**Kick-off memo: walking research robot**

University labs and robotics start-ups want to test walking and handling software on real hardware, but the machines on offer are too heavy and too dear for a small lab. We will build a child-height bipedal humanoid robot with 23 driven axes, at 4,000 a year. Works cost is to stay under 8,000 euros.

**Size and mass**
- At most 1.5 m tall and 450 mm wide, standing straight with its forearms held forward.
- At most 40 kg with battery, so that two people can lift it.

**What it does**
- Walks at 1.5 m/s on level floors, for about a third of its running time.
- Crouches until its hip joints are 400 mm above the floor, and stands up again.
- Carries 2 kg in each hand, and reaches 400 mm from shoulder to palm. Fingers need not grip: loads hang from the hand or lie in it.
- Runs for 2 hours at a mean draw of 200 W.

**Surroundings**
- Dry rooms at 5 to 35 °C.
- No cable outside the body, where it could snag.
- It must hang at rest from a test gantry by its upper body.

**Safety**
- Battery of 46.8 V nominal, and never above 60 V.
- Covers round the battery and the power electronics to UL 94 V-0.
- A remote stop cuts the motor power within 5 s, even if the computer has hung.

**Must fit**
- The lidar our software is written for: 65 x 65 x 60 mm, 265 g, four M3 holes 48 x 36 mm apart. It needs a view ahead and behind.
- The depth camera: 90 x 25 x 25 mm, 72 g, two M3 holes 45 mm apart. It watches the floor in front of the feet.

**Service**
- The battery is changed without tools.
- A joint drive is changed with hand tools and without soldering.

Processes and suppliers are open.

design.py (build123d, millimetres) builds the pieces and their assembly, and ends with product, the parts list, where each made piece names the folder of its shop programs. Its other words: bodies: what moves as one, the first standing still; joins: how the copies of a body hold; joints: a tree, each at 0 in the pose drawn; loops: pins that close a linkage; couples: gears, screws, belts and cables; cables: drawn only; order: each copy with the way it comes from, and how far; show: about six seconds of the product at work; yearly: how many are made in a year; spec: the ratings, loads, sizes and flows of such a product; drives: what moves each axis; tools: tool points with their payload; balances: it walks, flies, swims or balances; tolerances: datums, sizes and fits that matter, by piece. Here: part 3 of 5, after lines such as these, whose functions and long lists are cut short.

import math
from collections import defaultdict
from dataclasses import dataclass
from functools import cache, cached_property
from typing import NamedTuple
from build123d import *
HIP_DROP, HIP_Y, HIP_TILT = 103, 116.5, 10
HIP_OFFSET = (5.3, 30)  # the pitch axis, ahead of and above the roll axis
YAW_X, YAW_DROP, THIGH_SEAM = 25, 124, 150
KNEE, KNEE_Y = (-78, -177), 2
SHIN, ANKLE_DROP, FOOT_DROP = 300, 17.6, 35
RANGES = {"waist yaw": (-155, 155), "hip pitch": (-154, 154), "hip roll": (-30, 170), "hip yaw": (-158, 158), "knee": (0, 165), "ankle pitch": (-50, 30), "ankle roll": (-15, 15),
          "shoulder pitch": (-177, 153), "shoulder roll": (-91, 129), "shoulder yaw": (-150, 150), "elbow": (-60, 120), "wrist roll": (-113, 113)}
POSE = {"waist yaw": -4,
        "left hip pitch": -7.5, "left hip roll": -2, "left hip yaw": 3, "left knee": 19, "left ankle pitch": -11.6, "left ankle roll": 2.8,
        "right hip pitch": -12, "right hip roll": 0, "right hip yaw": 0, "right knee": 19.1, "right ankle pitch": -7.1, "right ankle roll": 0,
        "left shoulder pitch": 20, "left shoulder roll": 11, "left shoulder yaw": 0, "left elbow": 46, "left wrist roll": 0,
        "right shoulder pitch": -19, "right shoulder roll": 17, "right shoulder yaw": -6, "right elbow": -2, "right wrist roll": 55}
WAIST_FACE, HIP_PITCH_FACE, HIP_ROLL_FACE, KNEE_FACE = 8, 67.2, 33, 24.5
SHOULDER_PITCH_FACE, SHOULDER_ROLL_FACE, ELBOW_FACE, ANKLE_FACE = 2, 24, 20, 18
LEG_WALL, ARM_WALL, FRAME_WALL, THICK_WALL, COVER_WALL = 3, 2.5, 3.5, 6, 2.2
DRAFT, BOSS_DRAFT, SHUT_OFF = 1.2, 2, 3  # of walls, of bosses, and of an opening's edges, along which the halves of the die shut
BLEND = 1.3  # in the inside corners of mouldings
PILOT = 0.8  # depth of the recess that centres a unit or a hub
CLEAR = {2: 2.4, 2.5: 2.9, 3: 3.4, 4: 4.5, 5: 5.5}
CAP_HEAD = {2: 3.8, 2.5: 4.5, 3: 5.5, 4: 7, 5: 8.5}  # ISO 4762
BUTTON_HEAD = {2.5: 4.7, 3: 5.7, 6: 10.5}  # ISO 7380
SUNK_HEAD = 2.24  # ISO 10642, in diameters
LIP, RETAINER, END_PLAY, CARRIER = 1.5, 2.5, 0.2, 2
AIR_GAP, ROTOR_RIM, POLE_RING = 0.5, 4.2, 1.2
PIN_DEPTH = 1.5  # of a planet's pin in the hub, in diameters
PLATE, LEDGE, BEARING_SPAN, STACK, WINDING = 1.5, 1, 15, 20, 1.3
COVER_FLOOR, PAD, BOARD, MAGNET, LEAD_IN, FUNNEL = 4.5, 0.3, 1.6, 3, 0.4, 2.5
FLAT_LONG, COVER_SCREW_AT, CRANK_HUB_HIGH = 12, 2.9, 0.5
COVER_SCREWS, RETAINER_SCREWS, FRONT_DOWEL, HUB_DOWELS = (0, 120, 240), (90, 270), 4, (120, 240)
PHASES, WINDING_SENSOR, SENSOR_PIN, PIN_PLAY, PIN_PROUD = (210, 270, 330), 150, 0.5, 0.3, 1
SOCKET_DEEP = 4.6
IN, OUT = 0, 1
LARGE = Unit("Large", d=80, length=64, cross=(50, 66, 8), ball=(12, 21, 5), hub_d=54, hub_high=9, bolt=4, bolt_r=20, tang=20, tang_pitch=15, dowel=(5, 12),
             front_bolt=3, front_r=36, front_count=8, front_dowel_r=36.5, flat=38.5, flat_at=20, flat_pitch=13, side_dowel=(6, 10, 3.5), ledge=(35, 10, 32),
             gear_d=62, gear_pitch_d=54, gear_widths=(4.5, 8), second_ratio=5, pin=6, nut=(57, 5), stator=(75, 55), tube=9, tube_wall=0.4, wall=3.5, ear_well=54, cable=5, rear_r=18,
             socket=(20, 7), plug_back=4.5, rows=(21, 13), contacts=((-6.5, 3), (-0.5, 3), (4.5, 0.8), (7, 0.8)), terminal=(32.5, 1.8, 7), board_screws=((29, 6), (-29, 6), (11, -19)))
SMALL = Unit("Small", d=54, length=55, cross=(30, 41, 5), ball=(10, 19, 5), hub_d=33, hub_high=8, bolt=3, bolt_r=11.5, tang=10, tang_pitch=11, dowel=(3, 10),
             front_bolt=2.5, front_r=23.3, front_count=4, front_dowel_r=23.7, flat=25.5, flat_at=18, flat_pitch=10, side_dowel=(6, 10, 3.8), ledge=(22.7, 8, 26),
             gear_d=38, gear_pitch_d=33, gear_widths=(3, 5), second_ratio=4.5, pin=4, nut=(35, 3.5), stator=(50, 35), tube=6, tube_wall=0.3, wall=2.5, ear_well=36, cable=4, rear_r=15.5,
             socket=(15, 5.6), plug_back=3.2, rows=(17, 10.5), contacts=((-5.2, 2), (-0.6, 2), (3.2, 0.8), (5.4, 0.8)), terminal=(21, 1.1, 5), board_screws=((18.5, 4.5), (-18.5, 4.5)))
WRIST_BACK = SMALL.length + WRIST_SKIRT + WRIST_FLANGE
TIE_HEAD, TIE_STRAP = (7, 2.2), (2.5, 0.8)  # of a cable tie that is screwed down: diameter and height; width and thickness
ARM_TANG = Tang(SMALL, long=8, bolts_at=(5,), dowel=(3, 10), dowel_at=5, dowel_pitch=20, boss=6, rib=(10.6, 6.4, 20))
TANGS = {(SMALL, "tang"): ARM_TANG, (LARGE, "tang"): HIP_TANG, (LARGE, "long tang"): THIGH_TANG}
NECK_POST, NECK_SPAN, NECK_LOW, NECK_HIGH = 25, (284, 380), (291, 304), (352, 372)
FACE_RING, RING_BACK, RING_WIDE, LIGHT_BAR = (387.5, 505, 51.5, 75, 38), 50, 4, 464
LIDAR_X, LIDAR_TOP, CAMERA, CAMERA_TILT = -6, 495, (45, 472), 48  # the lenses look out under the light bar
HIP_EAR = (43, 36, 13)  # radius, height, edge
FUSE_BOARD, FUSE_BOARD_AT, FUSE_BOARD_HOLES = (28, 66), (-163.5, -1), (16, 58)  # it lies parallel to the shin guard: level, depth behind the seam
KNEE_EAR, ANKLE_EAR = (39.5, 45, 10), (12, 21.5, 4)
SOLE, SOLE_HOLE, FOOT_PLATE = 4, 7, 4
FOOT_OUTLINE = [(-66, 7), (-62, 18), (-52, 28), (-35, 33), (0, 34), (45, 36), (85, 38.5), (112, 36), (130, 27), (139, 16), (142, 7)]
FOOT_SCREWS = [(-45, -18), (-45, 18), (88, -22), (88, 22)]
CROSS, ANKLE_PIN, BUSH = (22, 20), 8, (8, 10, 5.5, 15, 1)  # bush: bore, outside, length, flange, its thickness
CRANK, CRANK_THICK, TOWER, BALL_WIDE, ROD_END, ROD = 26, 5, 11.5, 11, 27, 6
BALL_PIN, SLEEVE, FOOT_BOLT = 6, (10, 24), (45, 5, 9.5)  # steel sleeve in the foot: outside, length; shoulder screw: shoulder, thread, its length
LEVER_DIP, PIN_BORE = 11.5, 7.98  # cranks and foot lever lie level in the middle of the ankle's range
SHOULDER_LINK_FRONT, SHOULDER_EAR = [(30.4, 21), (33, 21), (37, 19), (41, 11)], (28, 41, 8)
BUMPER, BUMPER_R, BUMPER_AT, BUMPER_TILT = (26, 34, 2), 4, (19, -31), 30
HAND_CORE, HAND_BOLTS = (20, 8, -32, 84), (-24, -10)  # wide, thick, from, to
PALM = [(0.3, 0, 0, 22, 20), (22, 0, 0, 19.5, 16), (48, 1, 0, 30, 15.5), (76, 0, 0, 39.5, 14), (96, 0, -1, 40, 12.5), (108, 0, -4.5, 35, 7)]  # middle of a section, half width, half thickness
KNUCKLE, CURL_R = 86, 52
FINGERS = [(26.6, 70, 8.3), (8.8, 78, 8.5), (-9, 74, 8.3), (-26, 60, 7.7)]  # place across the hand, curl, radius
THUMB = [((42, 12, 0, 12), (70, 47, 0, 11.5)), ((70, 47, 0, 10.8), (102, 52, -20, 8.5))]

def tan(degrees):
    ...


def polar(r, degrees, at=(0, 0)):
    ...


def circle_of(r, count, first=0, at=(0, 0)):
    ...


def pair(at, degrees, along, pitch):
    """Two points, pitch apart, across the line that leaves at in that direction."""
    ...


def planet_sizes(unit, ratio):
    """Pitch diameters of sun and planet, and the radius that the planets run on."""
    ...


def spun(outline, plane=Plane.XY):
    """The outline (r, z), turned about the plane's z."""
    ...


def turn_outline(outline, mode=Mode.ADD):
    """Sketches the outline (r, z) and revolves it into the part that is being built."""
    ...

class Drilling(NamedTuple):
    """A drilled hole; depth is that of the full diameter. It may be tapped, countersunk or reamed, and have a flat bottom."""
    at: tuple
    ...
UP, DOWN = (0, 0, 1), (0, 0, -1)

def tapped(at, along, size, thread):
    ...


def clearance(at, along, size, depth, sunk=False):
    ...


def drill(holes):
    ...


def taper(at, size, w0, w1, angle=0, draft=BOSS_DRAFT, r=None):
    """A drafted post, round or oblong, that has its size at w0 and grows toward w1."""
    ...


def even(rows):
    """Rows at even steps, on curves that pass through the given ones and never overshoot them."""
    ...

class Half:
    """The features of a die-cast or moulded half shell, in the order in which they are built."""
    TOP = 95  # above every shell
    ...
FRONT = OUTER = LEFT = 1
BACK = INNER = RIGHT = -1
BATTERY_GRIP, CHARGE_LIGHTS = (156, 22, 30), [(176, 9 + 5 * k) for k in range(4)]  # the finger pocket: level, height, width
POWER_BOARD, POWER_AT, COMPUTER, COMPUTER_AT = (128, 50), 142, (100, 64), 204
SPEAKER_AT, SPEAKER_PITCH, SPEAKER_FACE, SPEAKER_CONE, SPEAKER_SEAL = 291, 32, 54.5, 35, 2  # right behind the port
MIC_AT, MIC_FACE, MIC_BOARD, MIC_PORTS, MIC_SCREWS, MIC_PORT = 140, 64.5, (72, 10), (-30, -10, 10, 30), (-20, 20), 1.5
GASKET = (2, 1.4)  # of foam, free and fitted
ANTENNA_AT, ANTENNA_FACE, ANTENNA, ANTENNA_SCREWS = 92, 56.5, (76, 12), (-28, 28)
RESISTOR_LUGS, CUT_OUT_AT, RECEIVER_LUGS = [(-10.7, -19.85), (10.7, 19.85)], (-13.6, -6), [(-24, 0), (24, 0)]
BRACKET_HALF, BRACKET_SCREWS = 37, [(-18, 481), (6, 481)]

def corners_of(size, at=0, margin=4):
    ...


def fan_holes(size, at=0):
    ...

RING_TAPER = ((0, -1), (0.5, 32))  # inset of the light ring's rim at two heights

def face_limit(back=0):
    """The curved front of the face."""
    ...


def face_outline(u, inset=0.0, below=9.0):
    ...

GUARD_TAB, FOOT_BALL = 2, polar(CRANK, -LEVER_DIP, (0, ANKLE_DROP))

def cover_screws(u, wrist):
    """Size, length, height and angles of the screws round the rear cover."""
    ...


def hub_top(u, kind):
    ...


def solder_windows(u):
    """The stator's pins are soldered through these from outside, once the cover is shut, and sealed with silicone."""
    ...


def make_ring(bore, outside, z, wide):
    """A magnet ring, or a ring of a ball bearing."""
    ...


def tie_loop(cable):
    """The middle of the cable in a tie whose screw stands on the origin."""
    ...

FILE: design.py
@cache
def make_second_planet(u):
    """A planet on its needle bearing and its pin, which stands in the hub."""
    r, pin, front, end = planet_sizes(u, u.second_ratio)[1] / 2 - 0.15, u.pin / 2 + 0.015, u.hub_back - END_PLAY, u.hub_back + PIN_DEPTH * u.pin
    with BuildPart() as planet:
        turn_outline([(0, u.second_back), (r, u.second_back), (r, front), (pin, front), (pin, end - LEAD_IN), (pin - LEAD_IN, end), (0, end)])
    return planet.part


@cache
def make_stator(u):
    """Its phases and its thermistor end in stiff pins, outside the rotor, that pass through the board. The gluing jig clocks it by them."""
    outer, bore, front, back = u.stator[0] / 2 - 0.025, u.stator[1] / 2, u.stack_front, u.stack_front - STACK
    with BuildPart() as stator:
        turn_outline([(bore, front), (bore + 1, front), (bore + 1.6, front + WINDING), (outer - 2.2, front + WINDING), (outer - 1.6, front), (outer, front),
                      (outer, back), (outer - 1.6, back), (outer - 2.2, back - WINDING), (bore + 1.6, back - WINDING), (bore + 1, back), (bore, back)])
        with BuildSketch(Plane.XY.offset(back)):
            for x, y, d in u.phase_pins + u.sensor_pins:
                with Locations((x, y)):
                    Circle(d / 2)
        extrude(amount=u.board_back - PIN_PROUD - back)
    return stator.part


@cache
def make_rotor(u):
    outer, bore, front, back, web = u.stator[1] / 2 - AIR_GAP, u.seat_d / 2 + 0.025, u.stack_front, u.stack_front - STACK, u.boss_back - 2
    with BuildPart() as rotor:
        turn_outline([(outer, front), (outer, back), (outer - ROTOR_RIM, back), (outer - ROTOR_RIM, web - 2), (bore + 2, web - 2), (bore + 2, web - 5.5), (bore, web - 5.5), (bore, web), (outer - ROTOR_RIM, web), (outer - ROTOR_RIM, front)])
    return rotor.part


@cache
def make_thermal_pad(u):
    with BuildPart() as pad:
        with BuildSketch(Plane.XY.offset(u.board_back)):
            Circle(u.board_d / 2)
            Circle(u.tube / 2 + 0.5, mode=Mode.SUBTRACT)
            with Locations(*u.board_screws):
                Circle(1.5, mode=Mode.SUBTRACT)
            with Locations(*solder_windows(u)):
                Circle(u.terminal[2] / 2 - 0.3, mode=Mode.SUBTRACT)
            with Locations((0, sum(u.rows) / 2)):
                RectangleRounded(*u.window, 3, mode=Mode.SUBTRACT)
        extrude(amount=-PAD)
    return pad.part


@cache
def make_grommet(u, cable):
    """Grips the harness in the funnel of the rear cover, so that no twist reaches the plug."""
    back, inner, seat = -u.length, COVER_FLOOR - u.length - END_PLAY, u.tube / 2 + 0.65
    with BuildPart() as grommet:
        turn_outline([(seat, inner), (seat, back + FUNNEL - 0.15), (seat + FUNNEL - 0.15, back), (cable / 2 + FUNNEL, back), (cable / 2, back + FUNNEL), (cable / 2, inner)])
    return grommet.part


CATCH, LATCH = (0.5, 2.2), (0.6, 2.4)  # the socket's catch: height and place; the plug's latch: thickness and width


@cache
def make_bus_socket(u):
    """Keyed socket with two power and two signal contacts, and a catch at one end."""
    end = u.socket[0] / 2
    with BuildPart() as socket:
        with BuildSketch():
            SlotOverall(*u.socket)
        extrude(amount=-SOCKET_DEEP)
        with BuildSketch(Plane.XZ):
            Polygon((end - 0.5, -CATCH[1]), (end - 0.5, -SOCKET_DEEP), (end - 0.1, -SOCKET_DEEP), (end + CATCH[0], -CATCH[1] - 0.6), (end + CATCH[0], -CATCH[1]), align=None)
        extrude(amount=LATCH[1] / 2, both=True)
        with BuildSketch(Plane.XY.offset(-1.2)):
            Trapezoid(u.socket[0] - 3.4, u.socket[1] - 2, 70)
        extrude(amount=-SOCKET_DEEP, mode=Mode.SUBTRACT)
    return socket.part


@cache
def make_bus_plug(u):
    """Angled plug with a latch; one harness is crimped into it."""
    arm, root = u.socket[0] / 2 + CATCH[0] + 0.1, -SOCKET_DEEP - u.plug_back
    with BuildPart() as plug:
        with BuildSketch(Plane.XY.offset(-SOCKET_DEEP)):
            Trapezoid(u.socket[0] - 3.5, u.socket[1] - 2.06, 70)
        extrude(amount=3.2)
        with BuildSketch(Plane.XY.offset(-SOCKET_DEEP)):
            SlotOverall(u.socket[0] - 1, u.socket[1] - 0.4)
        extrude(amount=-u.plug_back)
        with BuildSketch(Plane.XZ):
            Polygon((arm - 2, root), (arm + LATCH[0], root), (arm + LATCH[0], -0.9), (arm, -0.9), (arm - CATCH[0], -1.8), (arm - CATCH[0], 0.03 - CATCH[1]), (arm, 0.03 - CATCH[1]),
                    (arm, root + 1), (arm - 2, root + 1), align=None)
        extrude(amount=LATCH[1] / 2, both=True)
    return plug.part


# ================================================================ screws
@cache
def make_screw(kind, d, length):
    """The face that bears on the work lies on z = 0; a countersunk head ends there."""
    r = d / 2
    head = {"Cap": [(r, 0), (CAP_HEAD.get(d, 0) / 2, 0), (CAP_HEAD.get(d, 0) / 2, d)], "Countersunk": [(r, r - SUNK_HEAD * r), (SUNK_HEAD * r, 0)],
            "Button": [(r, 0), (BUTTON_HEAD.get(d, 0) / 2, 0), (0.45 * BUTTON_HEAD.get(d, 0), 0.22 * d), (0.8 * r, 0.55 * d)], "Tapping": [(r, 0), (2.75, 0), (2.75, 1.4), (1.8, 2.4)]}[kind]
    tip = [(0.3, -length), (r, 2.3 - length)] if kind == "Tapping" else [(r, -length)]
    with BuildPart() as screw:
        turn_outline([(0, -length), *tip, *head, (0, head[-1][1])])
        with BuildSketch(Plane.XY.offset(head[-1][1])):
            RegularPolygon((0.8 if kind == "Cap" else 0.62) * r, 6, major_radius=False)
        extrude(amount=-0.4 * d, mode=Mode.SUBTRACT)
    return screw.part


@cache
def make_lock_nut():
    with BuildPart() as nut:  # ISO 7040 M5
        with BuildSketch():
            RegularPolygon(4, 6, major_radius=False)
        extrude(amount=4.7)
        Cylinder(3.6, 6.2, align=(Align.CENTER, Align.CENTER, Align.MIN))
        Cylinder(FOOT_BOLT[1] / 2, 14, mode=Mode.SUBTRACT)
    return nut.part


@cache
def make_shoulder_screw():
    """Both balls at the foot sit on its ground shoulder."""
    shoulder, thread, long = FOOT_BOLT
    with BuildPart() as screw:  # ISO 7379
        turn_outline([(0, -shoulder - long), (thread / 2, -shoulder - long), (thread / 2, -shoulder), (BALL_PIN / 2 - 0.01, -shoulder), (BALL_PIN / 2 - 0.01, 0), (5, 0), (5, 4.5), (0, 4.5)])
        with BuildSketch(Plane.XY.offset(4.5)):
            RegularPolygon(1.5, 6, major_radius=False)
        extrude(amount=-2.5, mode=Mode.SUBTRACT)
    return screw.part


@cache
def make_clinch_nut():
    with BuildPart() as nut:  # self-clinching M3, for a hole of 4.2
        turn_outline([(1.5, -1.4), (2.15, -1.4), (2.15, 0), (3.15, 0), (3.15, 1.6), (1.5, 1.6)])
    return nut.part


@cache
def make_lifting_eye():
    with BuildPart() as eye:
        turn_outline([(0, -8), (2.5, -8), (2.5, 0), (4, 0), (3, 3.5), (0, 3.5)])
        with Locations((0, 0, 10)):
            Torus(7.5, 1.8, rotation=(90, 0, 0))
    return eye.part


# ================================================================ ankle and foot
PITCH_PIN, ROLL_PIN, CROSS_ENDS = 40, 45, (7, -ANKLE_DROP - 8)
CROSS_HOLES = [Drilling((0, CROSS[1] / 2, 0), (0, -1, 0), PIN_BORE, CROSS[1] + 1, ream=True), Drilling((CROSS[0] / 2, 0, -ANKLE_DROP), (-1, 0, 0), BUSH[1], CROSS[0] + 1, ream=True)]
CRANK_HUB_R, CRANK_TIP_R, CRANK_FLANK_R = 15.5, 5.5, 40  # the flanks are hollow, for the rod end's shank and the dowel's boss in the calf
CRANK_HOLES = [clearance((*at, CRANK_THICK), DOWN, SMALL.bolt, CRANK_THICK + 1, True) for at in SMALL.hub_bolts] + [tapped((CRANK, 0, CRANK_THICK), DOWN, BALL_PIN, CRANK_THICK + 2)]
CRANK_BALL_Y, FOOT_BALL_Y, ROD_THREAD = ANKLE_FACE + CRANK_HUB_HIGH + CRANK_THICK + BALL_WIDE / 2, (SLEEVE[1] + BALL_WIDE) / 2, 9


def rod_length(drive):
    return round(math.hypot(drive[0], SHIN + drive[1], CRANK_BALL_Y - FOOT_BALL_Y) - 2 * (ROD_END - ROD_THREAD))


@cache
def make_ankle_cross():
    with BuildPart() as cross:
        with BuildSketch(Plane.XY.offset(CROSS_ENDS[1])):
            Rectangle(*CROSS)
        extrude(amount=CROSS_ENDS[0] - CROSS_ENDS[1])
        drill(CROSS_HOLES)
    return cross.part


@cache
def make_pin(d, length):
    with BuildPart() as pin:  # ISO 2338
        Cylinder(d / 2, length, align=(Align.CENTER, Align.CENTER, Align.MIN))
        chamfer(pin.edges().filter_by(GeomType.CIRCLE), LEAD_IN)
    return pin.part


@cache
def make_bush():
    bore, outside, length, flange, thick = BUSH
    with BuildPart() as bush:
        turn_outline([(bore / 2 + 0.02, thick - length), (outside / 2 + 0.025, thick - length), (outside / 2 + 0.025, 0), (flange / 2, 0), (flange / 2, thick - 0.05), (bore / 2 + 0.02, thick - 0.05)])
    return bush.part


def crank_flanks():
    """Where the hollow flank runs into the hub's and the tip's circle, on the +y side."""
    hub, tip = CRANK_HUB_R + CRANK_FLANK_R, CRANK_TIP_R + CRANK_FLANK_R
    centre = (hub ** 2 - tip ** 2 + CRANK ** 2) / (2 * CRANK)
    return polar(CRANK_HUB_R, math.degrees(math.acos(centre / hub))), polar(CRANK_TIP_R, math.degrees(math.acos((centre - CRANK) / tip)), (CRANK, 0))


@cache
def make_crank():
    (x0, y0), (x1, y1) = crank_flanks()
    with BuildPart() as crank:
        with BuildSketch():
            with BuildLine():
                ThreePointArc((x0, y0), (-CRANK_HUB_R, 0), (x0, -y0))
                RadiusArc((x0, -y0), (x1, -y1), CRANK_FLANK_R)
                ThreePointArc((x1, -y1), (CRANK + CRANK_TIP_R, 0), (x1, y1))
                RadiusArc((x1, y1), (x0, y0), CRANK_FLANK_R)
            make_face()
        extrude(amount=CRANK_THICK)
        drill(CRANK_HOLES)
    return crank.part


def sleeve_outline():
    c, bore, outer, end = LEAD_IN, BALL_PIN / 2, SLEEVE[0] / 2 + 0.02, SLEEVE[1] / 2
    return [(bore, end), (outer - c, end), (outer, end - c), (outer, c - end), (outer - c, -end), (bore, -end)]


@cache
def make_foot_sleeve():
    """Pressed into the foot; the balls are clamped on its ends, steel on steel."""
    with BuildPart() as sleeve:
        turn_outline(sleeve_outline())
    return sleeve.part


@cache
def make_push_rod(drive):
    with BuildPart() as rod:
        Cylinder(ROD / 2, rod_length(drive))
    return rod.part


BALL, BALL_COLLAR, ROD_EYE = 12.5, 8.6, (18, 5)


@cache
def make_rod_end():
    with BuildPart() as end:
        Cylinder(ROD_EYE[0] / 2, ROD_EYE[1], rotation=(90, 0, 0))
        chamfer(end.edges().filter_by(GeomType.CIRCLE), 0.6)
        turn_outline([(0, -7), (2.2, -7), (2.4, -13), (3.9, -16.5), (3.9, -ROD_END), (ROD / 2, -ROD_END), (ROD / 2, 10 - ROD_END), (0, 10 - ROD_END)])
        Sphere(BALL / 2 + 0.03, rotation=(90, 0, 0), mode=Mode.SUBTRACT)
    return end.part


@cache
def make_rod_end_ball():
    with BuildPart() as ball:
        Sphere(BALL / 2)
        Cylinder(BALL_COLLAR / 2, BALL_WIDE)
        Cylinder(BALL_PIN / 2 + 0.01, BALL + 1, mode=Mode.SUBTRACT)
    return ball.part


def sole_arcs():
    """The sole's edge as arcs through three points each, clockwise from the heel."""
    side = [(u, wide - 0.3) for u, wide in FOOT_OUTLINE]
    points = [*side, (side[-1][0] + 0.5, 0), *[(u, -v) for u, v in side[::-1]], (side[0][0] - 0.5, 0), side[0]]
    return [points[k:k + 3] for k in range(0, len(points) - 1, 2)]


@cache
def make_sole():
    with BuildPart() as sole:
        with BuildSketch():
            with BuildLine():
                for points in sole_arcs():
                    ThreePointArc(*points)
            make_face()
            with Locations(*FOOT_SCREWS):
                Circle(SOLE_HOLE / 2, mode=Mode.SUBTRACT)
        extrude(amount=SOLE, dir=UP)
    return sole.part


# ================================================================ caps, bumper and hands
EAR_CAPS = {"Hip": (LARGE, YAW_X + HIP_EAR[1] - HIP_ROLL_FACE), "Knee": (LARGE, KNEE_EAR[1] - KNEE_FACE), "Arm": (SMALL, SHOULDER_EAR[1] - SHOULDER_ROLL_FACE)}  # height of the ear above the unit


def ear_cap_depth(kind):
    u, top = EAR_CAPS[kind]
    return top - u.hub_high - u.bolt + 0.6


@cache
def make_ear_cap(kind):
    """Hides the screws of a hub; eight crush ribs grip the milled foot of its well. Its face lies on z = 0."""
    deep, tip = ear_cap_depth(kind), EAR_CAPS[kind][0].ear_well / 2 - 0.05
    with BuildPart() as cap:
        turn_outline([(0, 0), (tip + deep * tan(BOSS_DRAFT), 0), (tip, deep), (tip - 1.1, deep), (tip - 1.1 - deep * tan(1), 1.8), (0, 1.8)])
        fillet(cap.edges().filter_by(GeomType.CIRCLE).group_by(Axis.Z)[1], BLEND)
        rib = spun([(0, 0), (0.6 + deep * tan(0.5), 0), (0.6, deep - 1), (0.2, deep - 0.1), (0, deep - 0.1)])
        with PolarLocations(tip - 0.28, 8, 22.5):
            add(rib)
    return cap.part


@cache
def make_bumper(size):
    with BuildPart() as bumper:
        with BuildSketch():
            RectangleRounded(*size[:2], BUMPER_R)
        extrude(amount=size[2])
    return bumper.part


def phalanx(a, b):
    """A tapered bone with round ends between two joints (u, v, w, radius)."""
    start, r0, r1 = Vector(*a[:3]), a[3], b[3]
    along = Vector(*b[:3]) - start
    lean, tip = math.degrees(math.asin((r0 - r1) / along.length)), (0, along.length)
    p = [(r, 0, z) for r, z in ((0, -r0), polar(r0, -45), polar(r0, lean), polar(r1, lean, tip), polar(r1, 45, tip), (0, tip[1] + r1))]
    outline = Wire([Edge.make_three_point_arc(*p[:3]), Edge.make_line(*p[2:4]), Edge.make_three_point_arc(*p[3:]), Edge.make_line(p[5], p[0])])
    return Solid.revolve(Face(outline), 360, Axis.Z).moved(Plane(start, along.cross(Vector(0, 1, 0)), along).location)


def finger(v, degrees, r):
    """Curls from the knuckle through so many degrees."""
    axis, root = Axis((KNUCKLE, v, -CURL_R), (0, 1, 0)), Plane((KNUCKLE, v, 0), DOWN, (1, 0, 0))
    return [Solid.revolve(Face(Wire.make_circle(r, root)), degrees, axis), Solid.make_sphere(r, root, 0, 90).rotate(axis, degrees)]


@cache
def hand_skin():
    """The right hand: fingers along u, thumb toward v, the back of the hand toward w."""
    rings = [Wire([Edge.make_ellipse(wide, thick, Plane((u, v, w), (0, -1, 0), (1, 0, 0)))]) for u, v, w, wide, thick in even(PALM)]
    with BuildPart() as hand:
        add(Solid.make_loft(rings))
        for sizes in FINGERS:
            add(finger(*sizes))
        for bone in THUMB:
            add(phalanx(*bone))
    return hand.part


@cache
def make_hand(side):
    skin, core = hand_skin(), make_hand_core()
    with BuildPart() as hand:
        add(skin)
        add(core, mode=Mode.SUBTRACT)
        if side == LEFT:
            mirror(about=Plane.XZ, mode=Mode.REPLACE)
    return hand.part


HAND_CORE_HOLES = [clearance((u, 0, HAND_CORE[1] / 2), DOWN, 3, HAND_CORE[1] + 1) for u in HAND_BOLTS]


@cache
def make_hand_core():
    with BuildPart() as core:
        with BuildSketch(Plane.YZ.offset(HAND_CORE[2])):
            Rectangle(*HAND_CORE[:2])
        extrude(amount=HAND_CORE[3] - HAND_CORE[2])
        drill(HAND_CORE_HOLES)
    return core.part


# ================================================================ head
FACE_PLANE = Plane((RING_BACK, 0, 0), (0, 0, -1), (1, 0, 0))  # of the light ring, seen from a head shell
RING_GATE, STRIP_GAP = (0, FACE_RING[0]), 8  # the ring is gated at the chin, between the two ends of the LED strip


def face_prism(insets, heights):
    """A drafted prism of the face's outline, standing on the back of the light ring."""
    def rim(inset, w):
        edges = [edge for edge in face_outline(RING_BACK + w, inset, 0).edges() if edge.center().Z > 1e-3]
        return Wire(edges + [edge.mirror(Plane.XY) for edge in edges]).moved(FACE_PLANE.location.inverse())
    return Solid.make_loft([rim(*at) for at in zip(insets, heights)], ruled=True)


def face_curve(back):
    return face_limit(back).moved(FACE_PLANE.location.inverse())


@cache
def light_ring():
    half = Half(2)
    half.studs.append(face_prism(*zip(*RING_TAPER)))
    half.limit = face_curve(-0.4)
    half.rooms.append(face_prism((RING_WIDE - 0.6, RING_WIDE), (-4, 34)))
    half.notch((0, FACE_RING[1] - RING_WIDE), (6, 1.4), 34, draft=1)  # for the vestige of the visor's gate
    half.bosses.append(taper((0, LIGHT_BAR), (120, 2), -6, 40, draft=1).cut(face_curve(3)))
    return half


def visor_skin():
    return face_prism((RING_WIDE - 0.5, RING_WIDE + 0.1), (-4, 34)).cut(taper((0, LIGHT_BAR - 50), (140, 102.15), -6, 40, draft=1)) & face_curve(0)


@cache
def make_visor():
    with BuildPart() as visor:
        add(visor_skin())
        add(face_curve(2), mode=Mode.SUBTRACT)
    return visor.part


@cache
def make_led_strip():
    with BuildPart() as strip:
        add(face_prism((0.4, 0.4), (-1.4, -0.1)))
        add(face_prism((RING_WIDE, RING_WIDE), (-2, 1)), mode=Mode.SUBTRACT)
        with Locations(RING_GATE):
            Box(STRIP_GAP, 4 * RING_WIDE, 4, mode=Mode.SUBTRACT)
    return strip.part


NECK_WALL = 3
NECK_HOLES = ([clearance((NECK_POST / 2, 0, z), (-1, 0, 0), 3, NECK_POST + 1) for z in NECK_LOW]
              + [tapped((0, k * NECK_POST / 2, z), (0, -k, 0), 3, NECK_WALL + 1.5) for z in NECK_HIGH for k in (LEFT, RIGHT)])


@cache
def make_neck_post():
    with BuildPart() as post:
        with BuildSketch(Plane.XY.offset(NECK_SPAN[0])):
            Rectangle(NECK_POST, NECK_POST)
            Rectangle(NECK_POST - 2 * NECK_WALL, NECK_POST - 2 * NECK_WALL, mode=Mode.SUBTRACT)
        extrude(amount=NECK_SPAN[1] - NECK_SPAN[0])
        drill(NECK_HOLES)
    return post.part


SHEET, BEND_R, BRACKET_X, BRACKET_HEM, TONGUE_HALF, CAMERA_HALF, CAMERA_DEEP = 2, 2, (-31, 15), 474, 17, 28, 25
LIDAR_HOLES, CAMERA_HOLES = [(x, y) for x in (-18, 18) for y in (-24, 24)], (-22.5, 22.5)
CAMERA_BACK = polar(-CAMERA_DEEP / 2, -CAMERA_TILT, CAMERA)
CAMERA_PLANE = Plane((CAMERA_BACK[0], 0, CAMERA_BACK[1]), (0, 1, 0), (math.cos(math.radians(CAMERA_TILT)), 0, -math.sin(math.radians(CAMERA_TILT))))
FOLD = (CAMERA_BACK[0] + (LIDAR_TOP - BEND_R - CAMERA_BACK[1]) * tan(CAMERA_TILT) - (BEND_R + SHEET) / math.cos(math.radians(CAMERA_TILT)), LIDAR_TOP - BEND_R)  # centre of the front bend
FOLD_SHOULDER, FOLD_TAIL = 10, 6


@cache
def make_sensor_bracket():
    """Carries the lidar under its roof and the depth camera on its folded tongue."""
    top, outer, end = LIDAR_TOP + SHEET, BEND_R + SHEET, polar(-FOLD_TAIL, 90 - CAMERA_TILT, CAMERA_BACK)
    with BuildPart() as bracket:
        with BuildSketch(Plane.YZ.offset(BRACKET_X[0])):
            with Locations((0, BRACKET_HEM)):
                RectangleRounded(2 * BRACKET_HALF, 2 * (top - BRACKET_HEM), outer)
                RectangleRounded(2 * (BRACKET_HALF - SHEET), 2 * (LIDAR_TOP - BRACKET_HEM), BEND_R, mode=Mode.SUBTRACT)
                Rectangle(100, 50, align=(Align.CENTER, Align.MAX), mode=Mode.SUBTRACT)
        extrude(amount=BRACKET_X[1] - BRACKET_X[0])
        with Locations((BRACKET_X[1], 0, LIDAR_TOP)):
            Box(FOLD[0] - FOLD_SHOULDER - BRACKET_X[1], 2 * TONGUE_HALF, SHEET, align=(Align.MIN, Align.CENTER, Align.MIN))
        with BuildSketch(Plane.XZ):
            with BuildLine():
                Polyline((FOLD[0], LIDAR_TOP), (FOLD[0] - FOLD_SHOULDER, LIDAR_TOP), (FOLD[0] - FOLD_SHOULDER, top), (FOLD[0], top))
                for r in (outer, BEND_R):
                    CenterArc(FOLD, r, -CAMERA_TILT, 90 + CAMERA_TILT)
                Polyline(polar(outer, -CAMERA_TILT, FOLD), end, polar(-SHEET, -CAMERA_TILT, end), polar(BEND_R, -CAMERA_TILT, FOLD))
            make_face()
        extrude(amount=CAMERA_HALF, both=True)
        drill(bracket_holes())
    return bracket.part


def bracket_holes():
    return ([Drilling((x, k * BRACKET_HALF, z), (0, -k, 0), 4.2, SHEET + 1) for x, z in BRACKET_SCREWS for k in (LEFT, RIGHT)]
            + [clearance((LIDAR_X + x, y, LIDAR_TOP + SHEET), DOWN, 3, SHEET + 0.5) for x, y in LIDAR_HOLES]
            + [clearance(tuple(CAMERA_PLANE.from_local_coords((y, 0, 0))), tuple(-CAMERA_PLANE.z_dir), 3, SHEET + 0.5) for y in CAMERA_HOLES])


@cache
def make_lidar():
    """Hangs upside down: its base lies on z = 0."""
    with BuildPart() as lidar:
        with BuildSketch():
            RectangleRounded(65, 65, 9)
        extrude(amount=-34)
        with Locations((0, 0, -38)):
            Cylinder(25, 8)
            Sphere(22)
        with Locations(*LIDAR_HOLES):
            Cylinder(1.5, 10, mode=Mode.SUBTRACT)
    return lidar.part


@cache
def make_depth_camera():
    with BuildPart() as camera:
        with BuildSketch():
            SlotOverall(90, 25)
        extrude(amount=CAMERA_DEEP)
        with Locations(*[(x, 0, CAMERA_DEEP) for x in (-32, -17, 4, 33)]):
            Cylinder(4.5, 1.5, mode=Mode.SUBTRACT)
        with Locations(*[(x, 0) for x in CAMERA_HOLES]):
            Cylinder(1.5, 10, mode=Mode.SUBTRACT)
    return camera.part


# ================================================================ electrics of the torso
LEG_FUSE_AT, FUSE_PEG = (29.8, -19), 2.4  # the holder of each leg's fuse has a peg in its middle


@cache
def make_power_board():
    with BuildPart() as board:
        with BuildSketch():
            Rectangle(*POWER_BOARD)
            with Locations(*corners_of(POWER_BOARD)):
                Circle(1.6, mode=Mode.SUBTRACT)
            with Locations(*[(k * LEG_FUSE_AT[0], LEG_FUSE_AT[1]) for k in (LEFT, RIGHT)]):
                Circle(FUSE_PEG / 2, mode=Mode.SUBTRACT)
        extrude(amount=BOARD)
    return board.part


FUSE_SOCKETS = [(LARGE, 19.5), (SMALL, 10), (SMALL, 2)]  # from the knee; to the upper and the lower ankle unit


@cache
def make_fuse_board():
    """Parts a leg's harness into two fused leads. Of its four holes, each leg takes the two on its outer side."""
    with BuildPart() as board:
        with BuildSketch():
            Rectangle(*FUSE_BOARD)
            with GridLocations(*FUSE_BOARD_HOLES, 2, 2):
                Circle(1.6, mode=Mode.SUBTRACT)
            for x, y, d in [(x, y, d) for u, y in FUSE_SOCKETS for x, d in u.contacts]:
                with Locations((-x, y)):
                    Circle(d / 2, mode=Mode.SUBTRACT)
        extrude(amount=BOARD)
    return board.part


SINK_TOP, FAN = 14, (50, 10)
FAN_HOLES = fan_holes(FAN[0])


@cache
def make_computer():
    """Single-board computer with its heat sink and two rows of sockets."""
    with BuildPart() as computer:
        with BuildSketch():
            Rectangle(*COMPUTER)
            with Locations(*corners_of(COMPUTER)):
                Circle(1.6, mode=Mode.SUBTRACT)
        extrude(amount=BOARD)
        Box(FAN[0], FAN[0], SINK_TOP, align=(Align.CENTER, Align.CENTER, Align.MIN))
        with GridLocations(80, 0, 2, 1):
            Box(18, 38, 12, align=(Align.CENTER, Align.CENTER, Align.MIN))
        with Locations((0, 0, SINK_TOP)):
            with GridLocations(5, 0, 7, 1):
                Box(3.5, FAN[0], 16, mode=Mode.SUBTRACT)
            with Locations(*FAN_HOLES):
                Cylinder(1.5, 16, mode=Mode.SUBTRACT)
    return computer.part


@cache
def make_fan(size, screw):
    with BuildPart() as fan:
        with BuildSketch():
            RectangleRounded(size, size, 0.08 * size)
            Circle(size / 2 - 1.5, mode=Mode.SUBTRACT)
            Circle(size / 4)
            with PolarLocations(0.35 * size, 7):
                Rectangle(size / 4, 1.5)
            with Locations(*fan_holes(size)):
                Circle(CLEAR[screw] / 2, mode=Mode.SUBTRACT)
        extrude(amount=FAN[1])
    return fan.part


RESISTOR, RESISTOR_LUG = (16, 50, 15.5), 2.5


@cache
def make_brake_resistor():
    """Wire-wound, in an aluminium case with two lugs; the torso frame is its heat sink."""
    with BuildPart() as resistor:
        Box(*RESISTOR, align=(Align.CENTER, Align.CENTER, Align.MIN))
        with BuildSketch():
            with Locations(*RESISTOR_LUGS):
                Rectangle(7.6, 10)
                Circle(1.6, mode=Mode.SUBTRACT)
        extrude(amount=RESISTOR_LUG)
    return resistor.part


CUT_OUT_TAB, RECEIVER, RECEIVER_LUG = 1.3, (40, 24, 9), 2


@cache
def make_cut_out():
    """A bimetal switch in a TO-220 case; the hole of its tab lies on the origin."""
    with BuildPart() as switch:
        with BuildSketch():
            with Locations((0, 6.5)):
                Rectangle(10, 19)
            Circle(1.8, mode=Mode.SUBTRACT)
        extrude(amount=CUT_OUT_TAB)
        with Locations((0, 10, 0)):
            Box(10, 12, 4.5, align=(Align.CENTER, Align.CENTER, Align.MIN))
    return switch.part


@cache
def make_stop_receiver():
    with BuildPart() as receiver:
        Box(*RECEIVER, align=(Align.CENTER, Align.CENTER, Align.MIN))
        with BuildSketch():
            SlotCenterToCenter(math.dist(*RECEIVER_LUGS), 8)
            with Locations(*RECEIVER_LUGS):
                Circle(1.6, mode=Mode.SUBTRACT)
        extrude(amount=RECEIVER_LUG)
    return receiver.part


@cache
def make_antenna():
    with BuildPart() as antenna:
        with BuildSketch():
            Rectangle(*ANTENNA)
            with Locations(*[(x, 0) for x in ANTENNA_SCREWS]):
                Circle(1.6, mode=Mode.SUBTRACT)
        extrude(amount=-BOARD)
    return antenna.part


@cache
def make_microphones():
    """Four capsules on the back of a board, each over its hole."""
    with BuildPart() as array:
        with BuildSketch():
            Rectangle(*MIC_BOARD)
            with Locations(*[(x, 0) for x in MIC_SCREWS]):
                Circle(1.6, mode=Mode.SUBTRACT)
            with Locations(*[(x, 0) for x in MIC_PORTS]):
                Circle(0.5, mode=Mode.SUBTRACT)
        extrude(amount=-BOARD)
        with Locations(*[(x, 0, -BOARD) for x in MIC_PORTS]):
            Box(4, 3, 1.2, align=(Align.CENTER, Align.CENTER, Align.MAX))
    return array.part


MIC_GASKET_HOLES = [(x, 2) for x in MIC_PORTS] + [(x, 6) for x in MIC_SCREWS]


@cache
def make_microphone_gasket():
    with BuildPart() as gasket:
        with BuildSketch():
            Rectangle(MIC_BOARD[0], MIC_BOARD[1] + 2)
            for x, d in MIC_GASKET_HOLES:
                with Locations((x, 0)):
                    Circle(d / 2, mode=Mode.SUBTRACT)
        extrude(amount=GASKET[0])
    return gasket.part

def make_speaker_gasket():
    return make_ring(SPEAKER_CONE, SPEAKER_CONE + 2 * SPEAKER_SEAL, 0, GASKET[0])


@cache
def make_charge_lights():
    """Four lamps on a strip of board behind the battery's wall."""
    with BuildPart() as lights:
        Box(22, 6, BOARD, align=(Align.CENTER, Align.CENTER, Align.MAX))
        with GridLocations(CHARGE_LIGHTS[1][1] - CHARGE_LIGHTS[0][1], 0, len(CHARGE_LIGHTS), 1):
            Cylinder(1.1, COVER_WALL, align=(Align.CENTER, Align.CENTER, Align.MIN))
    return lights.part


SPEAKER_FLANGE = 3.5


@cache
def make_speaker():
    with BuildPart() as speaker:
        with BuildSketch():
            RectangleRounded(40, 40, 4)
            with GridLocations(SPEAKER_PITCH, SPEAKER_PITCH, 2, 2):
                Circle(1.7, mode=Mode.SUBTRACT)
        extrude(amount=-SPEAKER_FLANGE)
        turn_outline([(0, -1), (18, -1), (18, -SPEAKER_FLANGE), (12, -12), (14, -12), (14, -22), (0, -22)])
        turn_outline([(0, 0), (SPEAKER_CONE / 2 - 0.5, 0), (6, -6), (0, -4.5)], Mode.SUBTRACT)
    return speaker.part


@cache
def make_module(length, width, high):
    """A small bought board with its parts: inertial unit, cell protection."""
    with BuildPart() as module:
        Box(length, width, BOARD, align=(Align.CENTER, Align.CENTER, Align.MIN))
        with GridLocations(length / 4, 0, 4, 1):
            Box(length / 6, 0.6 * width, high, align=(Align.CENTER, Align.CENTER, Align.MIN))
    return module.part


CELL, CELL_PITCH, CELL_GRID = (21, 70), 21.4, (7, 4)


@cache
def make_cell_block():
    """Twenty-six cells of size 21700, welded between two holders."""
    across, up = CELL_GRID
    places = [((i - (across - 1) / 2) * CELL_PITCH, (j - (up - 1) / 2) * CELL_PITCH) for i in range(across) for j in range(up)][2:]
    with BuildPart() as block:
        with BuildSketch(Plane.XY.offset(1)):
            with Locations(*places):
                Circle(CELL[0] / 2)
        extrude(amount=CELL[1])
        with Locations((0, 0, 0.5), (0, 0, CELL[1] + 1.5)):
            Box(across * CELL_PITCH, up * CELL_PITCH, 1)
    return block.part


@cache
def make_battery_connector(wide, high, wall, flanges, blades):
    """A blade connector whose two flanges take a wall between them."""
    with BuildPart() as connector:
        Box(wall, wide, high)
        for k, thick in zip((-1, 1), flanges):
            with Locations((k * (wall + thick) / 2, 0, 0)):
                Box(thick, wide + 5, high + 4)
        with Locations((2.5, -6, 0), (2.5, 6, 0)):
            Box(13, 1.2, 7, mode=blades)
        with Locations((2.5, 0, 0)):  # tongue of the signal contacts
            Box(13, 7, 1.2, mode=blades)
    return connector.part


@cache
def make_power_button():
    with BuildPart() as button:
        turn_outline([(0, -9), (8, -9), (8, 0), (10, 0), (9.5, 1.2), (6, 1.2), (6, 0.6), (0, 0.6)])
    return button.part


@cache
def make_power_button_nut():
    with BuildPart() as nut:
        with BuildSketch():
            RegularPolygon(9.5, 6, major_radius=False)
            Circle(8, mode=Mode.SUBTRACT)
        extrude(amount=-3)
    return nut.part


# ================================================================ half shells
@cache
def make_half(half, mirrored=False):
    """A half shell as a piece. A mirrored one is a piece of its own."""
    shell = half.finished
    with BuildPart() as piece:
        add(shell)
        if mirrored:
            mirror(about=Plane.YZ, mode=Mode.REPLACE)
    return piece.part


# ================================================================ putting it together
X, Y, Z = Vector(1, 0, 0), Vector(0, 1, 0), Vector(0, 0, 1)
FRAMES, HANDS, PLACES, BODIES = {}, {}, defaultdict(list), defaultdict(list)
JOINS, JOINTS, COUPLES, LOOPS, DRIVES, CABLES, TOOLS, GROUPS, SCREWS = [], [], [], [], [], [], [], [], {}
STANDARDS = {"Cap": "ISO4762 M", "Countersunk": "ISO10642 M", "Button": "ISO7380 M", "Tapping": "TAPPING "}
HIP_DRIVE, KNEE_DRIVE, SMALL_DRIVE = ("Hip", LARGE, 14.3), ("Knee", LARGE, 22.5), ("Small", SMALL, 16)
RATINGS = {"Hip": (27, 88, 1830), "Knee": (42, 120, 1145), "Small": (11, 25, 2120)}  # N m rated and at the peak, degrees a second


def frame(origin=(0, 0, 0), x=X, z=Z):
    return Plane(Vector(origin), x, z).location


def point(place, *at):
    return (place * Pos(Vector(*at))).position


def way(place, direction):
    return point(place, direction) - place.position


def listed(vector):
    return [round(value, 5) for value in vector]


def put(piece, body, place):
    """One more copy of the piece, on that body; gives the copy's name."""
    PLACES[piece].append(place)
    BODIES[body].append(f"{piece}-{len(PLACES[piece])}")
    return BODIES[body][-1]


def step(copies, place=None, direction=Z, travel=120):
    copies = [copies] if isinstance(copies, str) else copies
    return {"put": copies, "from": listed(way(place, direction)), "travel": travel} if place else {"put": copies}


def group(name, steps):
    GROUPS.append({"group": name, "steps": [{"put": steps[0]["put"]}, *steps[1:]]})
    return "@" + name


def screws(kind, d, length, body, place, points, out=Z):
    """Screws whose heads bear at these points and face the way out."""
    name = f"{kind} screw {'M' * (kind != 'Tapping')}{d}x{length}"
    SCREWS[name] = {"bought": f"{STANDARDS[kind]}{d}x{length}"}
    return step([put(name, body, place * Plane(Vector(at), z_dir=out).location) for at in points], place, out, length + 8)


def dowels(d, length, host, body, place, points, out=Z):
    """Dowel pins, pressed into the host until their ends stand at these points and face the way out."""
    name = f"Dowel pin {d}x{length}"
    SCREWS[name] = {"bought": f"ISO2338 {d}x{length}"}
    pins = [put(name, body, place * Plane(Vector(at), z_dir=-out).location) for at in points]
    JOINS.extend([pin, host, "press"] for pin in pins)
    return step(pins, place, out, length + 4)


class Placed:
    """A half shell on its link: u, v and w are the link's directions for the shell's axes."""

    def __init__(self, piece, body, origin, u, v, w):
        self.body, self.link, self.origin, self.axes, self.w = body, FRAMES[body], Vector(origin), (u, v, w), w
        self.copy = put(piece, body, self.link * frame(origin, v.cross(w), w))
        self.step = step(self.copy, self.link, w)
        HANDS[piece] = round(u.dot(v.cross(w)))  # -1: it is the mirrored piece

    def at(self, *uvw):
        return sum((axis * value for axis, value in zip(self.axes, uvw)), self.origin)

    def screws(self, kind, d, length, points, w, side=1):
        return screws(kind, d, length, self.body, self.link, [self.at(*at, w) for at in points], self.w * side)

    def tang_bolts(self, tang, face, degrees, seat, length):
        return self.screws("Cap", tang.unit.bolt, length, tang.bolts(face, degrees), seat)


class Tie:
    """A cable tie under an M3 screw. Beyond a joint it is the first thing that grips the lead."""

    def __init__(self, cable, body, place, screw=6):
        self.cable, self.body, self.place = cable, body, place
        self.steps = [step(put(f"Cable tie {cable}", body, place), place, Z, 10), screws("Cap", 3, screw, body, place, [(0, 0, TIE_HEAD[1])])]

    def lead(self, sense=1):
        return [(self.body, self.place, tie_loop(self.cable), Y * sense)]


def hinge(name, on, moves, place, axis, limits=None):
    JOINTS.append({"name": name, "type": "hinge", "on": on, "moves": moves, "at": listed(place.position), "axis": listed(way(place, axis)), **({"range": limits} if limits else {})})


def link(name, on, moves, offset, axis, at=(0, 0, 0), then=Location()):
    """Hangs a link on a driven axis, turned as it stands."""
    FRAMES[moves] = FRAMES[on] * offset * Location((0, 0, 0), tuple(axis), POSE[name]) * then
    hinge(name, on, moves, FRAMES[on] * offset * Pos(Vector(at)), axis, [round(end - POSE[name], 2) for end in RANGES[name.removeprefix("left ").removeprefix("right ")]])


class Actuator:
    """One joint unit, from its pieces: the housing lies at seat on one body, the hub at out on the next."""

    def __init__(self, name, drive, on, seat, moves, out, kind, mount, last=False, cover_turn=0, harness=None, tied=0):
        """last: no harness goes on from it. cover_turn: of stator, board and rear cover in the housing.
        tied: the lead that comes runs round the rear cover, clockwise (1) or the other way, and is tied there."""
        gearing, u, ratio = drive
        self.u, self.on, self.moves, self.seat, self.out = u, on, moves, (seat := FRAMES[on] * seat), (out := FRAMES[moves] * out)
        self.rear = rear = seat * Rot(0, 0, cover_turn)
        rotor, carrier, size, wrist = f"{name} rotor", f"{name} carrier", u.name, mount == "wrist"
        housing = put({"face": f"{size} housing", "wrist": "Wrist housing"}.get(mount, f"{size} {mount} housing"), on, seat)
        retainer, outer, ring, plate, spring = (put(f"{size} {piece}", on, seat) for piece in ("bearing retainer", "output bearing outer ring", "ring gear", "bearing plate", "wave washer"))
        stator, pad, lid = (put(piece, on, rear) for piece in (f"{size} motor stator", f"{size} thermal pad", f"{'Wrist' if wrist else size} rear cover"))
        board = put(f"{size} driver board", on, rear * Pos(0, 0, u.board_back))
        sockets, plugs = ([put(f"{size} bus {piece}", on, rear * Pos(0, y, u.board_back)) for y in u.rows[:1 if last else 2]] for piece in ("socket", "plug"))
        grommets, liners = ([], []) if last else ([put(f"{harness or size} grommet", on, seat)], [put(f"{size} {kind} liner", moves, out)])
        hub, inner, nut, tube, magnet = (put(f"{size} {piece}", moves, out) for piece in (f"{kind} hub", "output bearing inner ring", "ring nut", "cable tube", "output encoder magnet"))
        planets = [put(f"{size} second planet", moves, out * Pos(*at)) for at in u.pins]
        shaft, bell, rotor_magnet = (put(f"{size} {piece}", rotor, seat) for piece in ("rotor shaft", "motor rotor", "rotor encoder magnet"))
        sun, stage = put(f"{gearing} sun gear", rotor, seat), put(f"{gearing} first planet stage", carrier, seat)
        bearings = [[put(f"{size} rotor bearing {side} ring", body, seat * Pos(0, 0, z)) for side, body in (("outer", on), ("inner", rotor))] for z in (u.plate_front - u.ball[2], u.boss_back)]
        pressed = [(ring, housing), (sun, shaft), *[(copy, hub) for copy in planets + liners], *[(grommet, lid) for grommet in grommets], *[(b, shaft) for _, b in bearings]]
        glued = [(stator, housing), (bell, shaft), (rotor_magnet, bell), (tube, hub), (magnet, tube)]
        JOINS.extend([[*two, "press"] for two in pressed] + [[*two, "glue"] for two in glued] + [[copy, board, "solder"] for copy in (stator, *sockets)] + [[*two, "snap"] for two in zip(plugs, sockets)])
        hinge(rotor, on, rotor, seat * Pos(0, 0, u.plate_front - BEARING_SPAN / 2), Z)
        hinge(carrier, moves, carrier, seat * Pos(0, 0, u.second_back), Z)
        self.gears, self.motor = ((rotor, [sun, stage], ratio), (carrier, [stage, planets[0]], u.second_ratio - 1)), [stator, bell]
        self.name, self.gearing, self.kind, self.plug_in = name, gearing, kind, step(plugs[IN], seat, -Z, 12)
        # Both bearings and the sun are pressed on from the front, with the back of the shaft on the anvil: the rear bearing before the shaft goes into the plate
        journal = group(f"{name} shaft", [step(shaft), step(bearings[1], seat, Z, 30)])
        spindle = group(f"{name} spindle", [step(plate), step(spring, seat, -Z, 10), step(journal, seat, -Z, 30), step(bearings[0], seat, Z, 15), step(sun, seat, Z, 10)])
        output = group(f"{name} output", [step(hub), step([outer, inner], seat, -Z, 15), step(nut, seat, -Z, 8), step(planets, seat, -Z, 10), step(tube, seat, -Z, 30),
                                          *[step(copy, seat, Z, 100) for copy in liners]])
        driver = group(f"{name} driver", [step(board), step(sockets, seat, -Z, 8), step(pad, seat, -Z, 8), *[step(copy, seat, -Z, 8) for copy in (lid, *grommets)],
                                          screws("Button", 2.5, 6, on, rear, [(*at, u.board_back + BOARD) for at in u.board_screws])])
        d, length, z, angles = cover_screws(u, wrist)
        steps = [step(housing), step(stator, seat, -Z, 40), *[step(copy, seat, Z, 70) for copy in (spindle, ring, stage, output, retainer)],
                 screws("Countersunk", 2, 8, on, seat, [polar(u.front_dowel_r, a) for a in RETAINER_SCREWS]) if kind == "flange" else self.front_screws(0),
                 *[step(copy, seat, -Z, 40) for copy in (bell, rotor_magnet, magnet, driver)],
                 *[screws("Countersunk", d, length, on, seat, [(*polar(u.r, a), z)], Vector(*polar(1, a))) for a in angles],
                 *[step(plug, seat, -Z, 12) for plug in plugs[kind == "flange":]]]  # a unit with a flange is plugged in on its link
        if mount == "face":
            proud = 4.3 if kind == "crank" else u.wall - 0.2
            steps.append(dowels(FRONT_DOWEL, 12 if proud > 3 else 10, housing, on, seat, [(*at, proud) for at in circle_of(u.front_dowel_r, 2)]))
        if mount == "flank":
            steps += [dowels(*u.side_dowel[:2], housing, on, seat, [(k * (u.flat + u.side_dowel[2]), 0, -u.flat_at)], X * k) for k in (-1, 1)]
        if mount == "crown":
            steps.append(dowels(u.dowel[0], u.ledge[2], housing, on, seat, [(k * u.ledge[0], u.ledge[2] / 2, -u.dowel_at) for k in (-1, 1)], Y))
        if wrist:
            steps += self.tang_dowels(ARM_TANG, lid, on, seat, -WRIST_BACK - ARM_TANG.dowel_at, 0)
        if tang := TANGS.get((u, kind)):
            steps += self.tang_dowels(tang, hub, moves, out, tang.dowel_at, 90)
        if tied:
            bolt = Vector(*u.rear_bolts[tied > 0])
            self.tied, self.tie = tied, Tie(u.cable, on, rear * frame(bolt - Z * u.length, bolt, -Z))
            steps += self.tie.steps
        if kind == "flange":
            steps.append(dowels(*u.dowel, hub, moves, out, [(*polar(u.bolt_r, a), u.hub_high + u.bolt) for a in HUB_DOWELS]))
        self.group = group(f"{name} unit", steps)

    def tang_dowels(self, tang, host, body, place, z, degrees):
        ends = self.u.tang + tang.dowel[1] / 2 - 0.5
        return [dowels(*tang.dowel, host, body, place, [(*at, z) for at in pair((0, 0), a, ends, tang.dowel_pitch)], Vector(*polar(1, a))) for a in (degrees, degrees + 180)]

    def geared(self, joint):
        """Rotor and first carrier follow the joint."""
        (rotor, first, ratio), (carrier, second, relative) = self.gears
        sense = round(Vector(next(j["axis"] for j in JOINTS if j["name"] == joint)).dot(way(self.seat, Z)))
        COUPLES.append({"follows": carrier, "drive": joint, "ratio": sense * relative, "between": second, "unit": True})
        COUPLES.append({"follows": rotor, "drive": carrier, "ratio": round(ratio / relative, 4), "between": first, "unit": True})
        return self

    def driving(self):
        DRIVES.append({"joint": self.name, "by": self.motor, **dict(zip(("rated", "peak", "speed"), RATINGS[self.gearing])), "brake": False})
        return self.geared(self.name)

    def front_screws(self, wall):
        return screws("Countersunk", self.u.front_bolt, 12 if self.u is LARGE else 10, self.on, self.seat, [(*at, wall) for at in self.u.front_bolts])

    def onto_wall(self):
        return [step(self.group, self.seat, -Z, 100), self.front_screws(self.u.wall)]

    def flat_screws(self, reach, length, sides=(-1, 1)):
        u = self.u
        return [screws("Countersunk", u.bolt, length, self.on, self.seat, [(x * u.flat_pitch / 2, y * reach, -u.flat_at) for x in sides], Y * y) for y in (-1, 1)]

    def ear_screws(self, cap, ear):
        u, floor = self.u, self.u.hub_high + self.u.bolt
        lid = put(f"{cap} ear cap", self.moves, self.out * frame((0, 0, floor + ear_cap_depth(cap)), X, -Z))
        JOINS.append([lid, ear.copy, "press"])
        return [screws("Cap", u.bolt, 12 if u is LARGE else 10, self.moves, self.out, [(*at, floor) for at in u.hub_bolts]), step(lid, self.out, Z, 25)]

    def plug(self, row=IN, x=0):
        """Where a harness ends at one of the unit's two plugs."""
        return [(self.on, self.rear, (x, self.u.rows[row], -self.u.length - self.u.cable / 2), -Y)]

    def coil(self, sweep):
        """The lead lies in a loose loop of so many degrees on the rear cover, and goes through its tie to the plug."""
        u, sense, (aside, _, high) = self.u, self.tied, tie_loop(self.u.cable)
        inner, outer, count = u.rear_r + aside, u.r - u.cable / 2 - 0.8, math.ceil(sweep / 60)
        places = [(inner + (outer - inner) * (k / count) ** 1.5, 90 + sense * (60 + sweep * k / count)) for k in range(count, 0, -1)]
        loop = [(self.on, self.rear, (*polar(r, degrees), -u.length - high), (*polar(1, degrees - 90 * sense), 0)) for r, degrees in places]
        return loop + self.tie.lead(sense) + [(self.on, self.rear, (-4 * sense, u.rows[IN] + 2, -u.length - high), (3 * sense, -1, 0))]

    def passage(self):
        """From the plug through the cable tube, and out of the hub: sideways from a flange."""
        u = self.u
        level = u.hub_high - PILOT - u.cable / 2
        end = [((6, 0, level), X), ((u.hub_d / 2 + 3, 0, level), X)] if self.kind == "flange" else [((0, 0, hub_top(u, self.kind) + 1), Z)]
        return [(*self.plug(OUT)[0][:3], (0, -2, -1)), (self.on, self.seat, (0, 0, FUNNEL - u.length), Z)] + [(self.moves, self.out, *at) for at in [((0, 0, 0), Z), *end]]


def on(body, *points):
    return [(body, FRAMES[body], at, direction) for at, direction in points]


def slack(body, start, end, r, first, degrees):
    """A service loop between two points, one above the other: as the joint turns it winds up or opens, and takes the twist as bending."""
    def at(t):
        return Vector(start) * (1 - t) + Vector(end) * t + Vector(*polar(r * math.sin(math.pi * t), first + degrees * t))
    count = math.ceil(abs(degrees) / 75)
    return on(body, *[(at(k / count), at((k + 0.1) / count) - at((k - 0.1) / count)) for k in range(1, count)])


def cable(d, points):
    CABLES.append({"d": d, "finish": "black rubber", "through": [[body, listed(point(place, at)), listed(way(place, Vector(direction)).normalized())] for body, place, at, direction in points]})


def pelvis_height():
    """The soles stand on the floor."""
    turn = lambda name, axis: Location((0, 0, 0), axis, POSE["left " + name])
    chain = (Pos(0, 0, -HIP_DROP) * turn("hip pitch", (0, 1, 0)) * Rot(0, -HIP_TILT, 0) * Pos(-HIP_OFFSET[0], HIP_Y, -HIP_OFFSET[1]) * turn("hip roll", (1, 0, 0)) * Pos(YAW_X, 0, -YAW_DROP) * turn("hip yaw", UP)
             * Pos(KNEE[0], KNEE_Y, KNEE[1]) * Rot(0, HIP_TILT, 0) * turn("knee", (0, 1, 0)) * Pos(0, 0, -SHIN) * turn("ankle pitch", (0, 1, 0)) * Pos(0, 0, -ANKLE_DROP))
    return FOOT_DROP - chain.position.Z


def word(k, words=("left", "right")):
    return words[k < 0]


def fit_foot(k, aside):
    side = word(k)
    foot, cross = FRAMES[f"{side} foot"], FRAMES[f"{side} ankle"]
    plate, cover = (Placed(piece, f"{side} foot", (0, 0, z - FOOT_DROP), X, Y, Z) for piece, z in (("Foot frame", SOLE), ("Foot cover", SOLE + FOOT_PLATE)))
    sole, roll_pin = put("Sole", f"{side} foot", foot * Pos(0, 0, -FOOT_DROP)), put("Ankle roll pin", f"{side} foot", foot * frame((20 - ROLL_PIN, 0, 0), Y, X))
    block, pitch_pin = put("Ankle cross", f"{side} ankle", cross), put("Ankle pitch pin", f"{side} ankle", cross * frame((0, -PITCH_PIN / 2, 0), X, Y))
    bushes = {end: put("Ankle bush", f"{side} ankle", cross * frame((end * CROSS[0] / 2, 0, -ANKLE_DROP), Y, X * end)) for end in (FRONT, BACK)}
    sleeve = put("Foot sleeve", f"{side} foot", foot * frame((FOOT_BALL[0], 0, FOOT_BALL[1]), X, Y))
    JOINS.extend([[pitch_pin, block, "press"], [roll_pin, plate.copy, "press"], [sleeve, plate.copy, "press"], [sole, plate.copy, "glue"], *[[bush, block, "press"] for bush in bushes.values()]])
    joint = group(f"{side} ankle cross", [step(block), *[step(bush, cross, X * end, 10) for end, bush in bushes.items()]])
    shoe = group(f"{side} foot", [plate.step, step(sleeve, foot, Y, 30), step(joint, foot, Z, 60), step(roll_pin, foot, -X, 90),
                                  cover.step, plate.screws("Tapping", 2.9, 13, FOOT_SCREWS, 0, -1), step(sole, foot, -Z, 10)])
    return [{**step(shoe, cross, -Z, 60), "aside": aside}, step(pitch_pin, cross, Y * k, 50)]


def fit_ankle_drive(k, which, at, toward, socket=0):
    """A unit in the calf with its crank and push rod; toward is the side on which they lie, socket the angle of its socket."""
    side = word(k)
    name, shin, foot = f"{side} {which} crank", FRAMES[f"{side} shin"], FRAMES[f"{side} foot"]
    low = point(foot, FOOT_BALL[0], toward * FOOT_BALL_Y, FOOT_BALL[1])
    FRAMES[name] = shin * Pos(at[0], toward * ANKLE_FACE, at[1]) * Rot(0, POSE[f"{side} ankle pitch"] + LEVER_DIP, 0)
    hinge(name, f"{side} shin", name, FRAMES[name], Y)
    unit = Actuator(name, SMALL_DRIVE, f"{side} shin", frame((at[0], toward * ANKLE_FACE, at[1]), Z * toward, Y * toward), name, frame(z=Y * toward), "crank", "face",
                    last=True, cover_turn=-socket * toward).geared(name)
    top, rod = CRANK_HUB_HIGH + CRANK_THICK, f"{side} {which} rod"
    high = point(unit.out, CRANK, 0, top + BALL_WIDE / 2)
    along = (high - low).normalized()
    across = way(shin, Y).cross(along)
    bar = put(f"{which.capitalize()} push rod", rod, frame((high + low) / 2, across, along))
    ends = [[put("Rod end", rod, frame(centre, across, along * end)), put("Rod end ball", body, frame(centre, way(place, X), way(place, Y)))]
            for centre, end, body, place in ((high, 1, name, FRAMES[name]), (low, -1, f"{side} foot", foot))]
    JOINTS.append({"name": rod, "type": "ball", "on": name, "moves": rod, "at": listed(high), "axis": listed(along)})
    LOOPS.append({"between": [rod, f"{side} foot"], "type": "ball", "at": listed(low), "axis": listed(along)})
    unit.rod = group(rod, [step(bar), *[step(end, Location(), along * way_in, 15) for end, way_in in zip(ends, (1, -1))]])
    unit.swung = {copy: listed(way(shin, Y * toward) * 0.09 * reach) for reach, copy in enumerate([ends[0][0], bar, *ends[1]], 1)}  # on its upper ball, to let the foot in
    unit.crank = [step(unit.group), step(put("Ankle crank", name, unit.out * Pos(0, 0, CRANK_HUB_HIGH)), unit.out, Z, 10),
                  screws("Countersunk", 3, 12, name, unit.out, [(*bolt, top) for bolt in SMALL.hub_bolts])]
    unit.pin = screws("Button", BALL_PIN, 16, name, unit.out, [(CRANK, 0, top + BALL_WIDE)])
    return unit
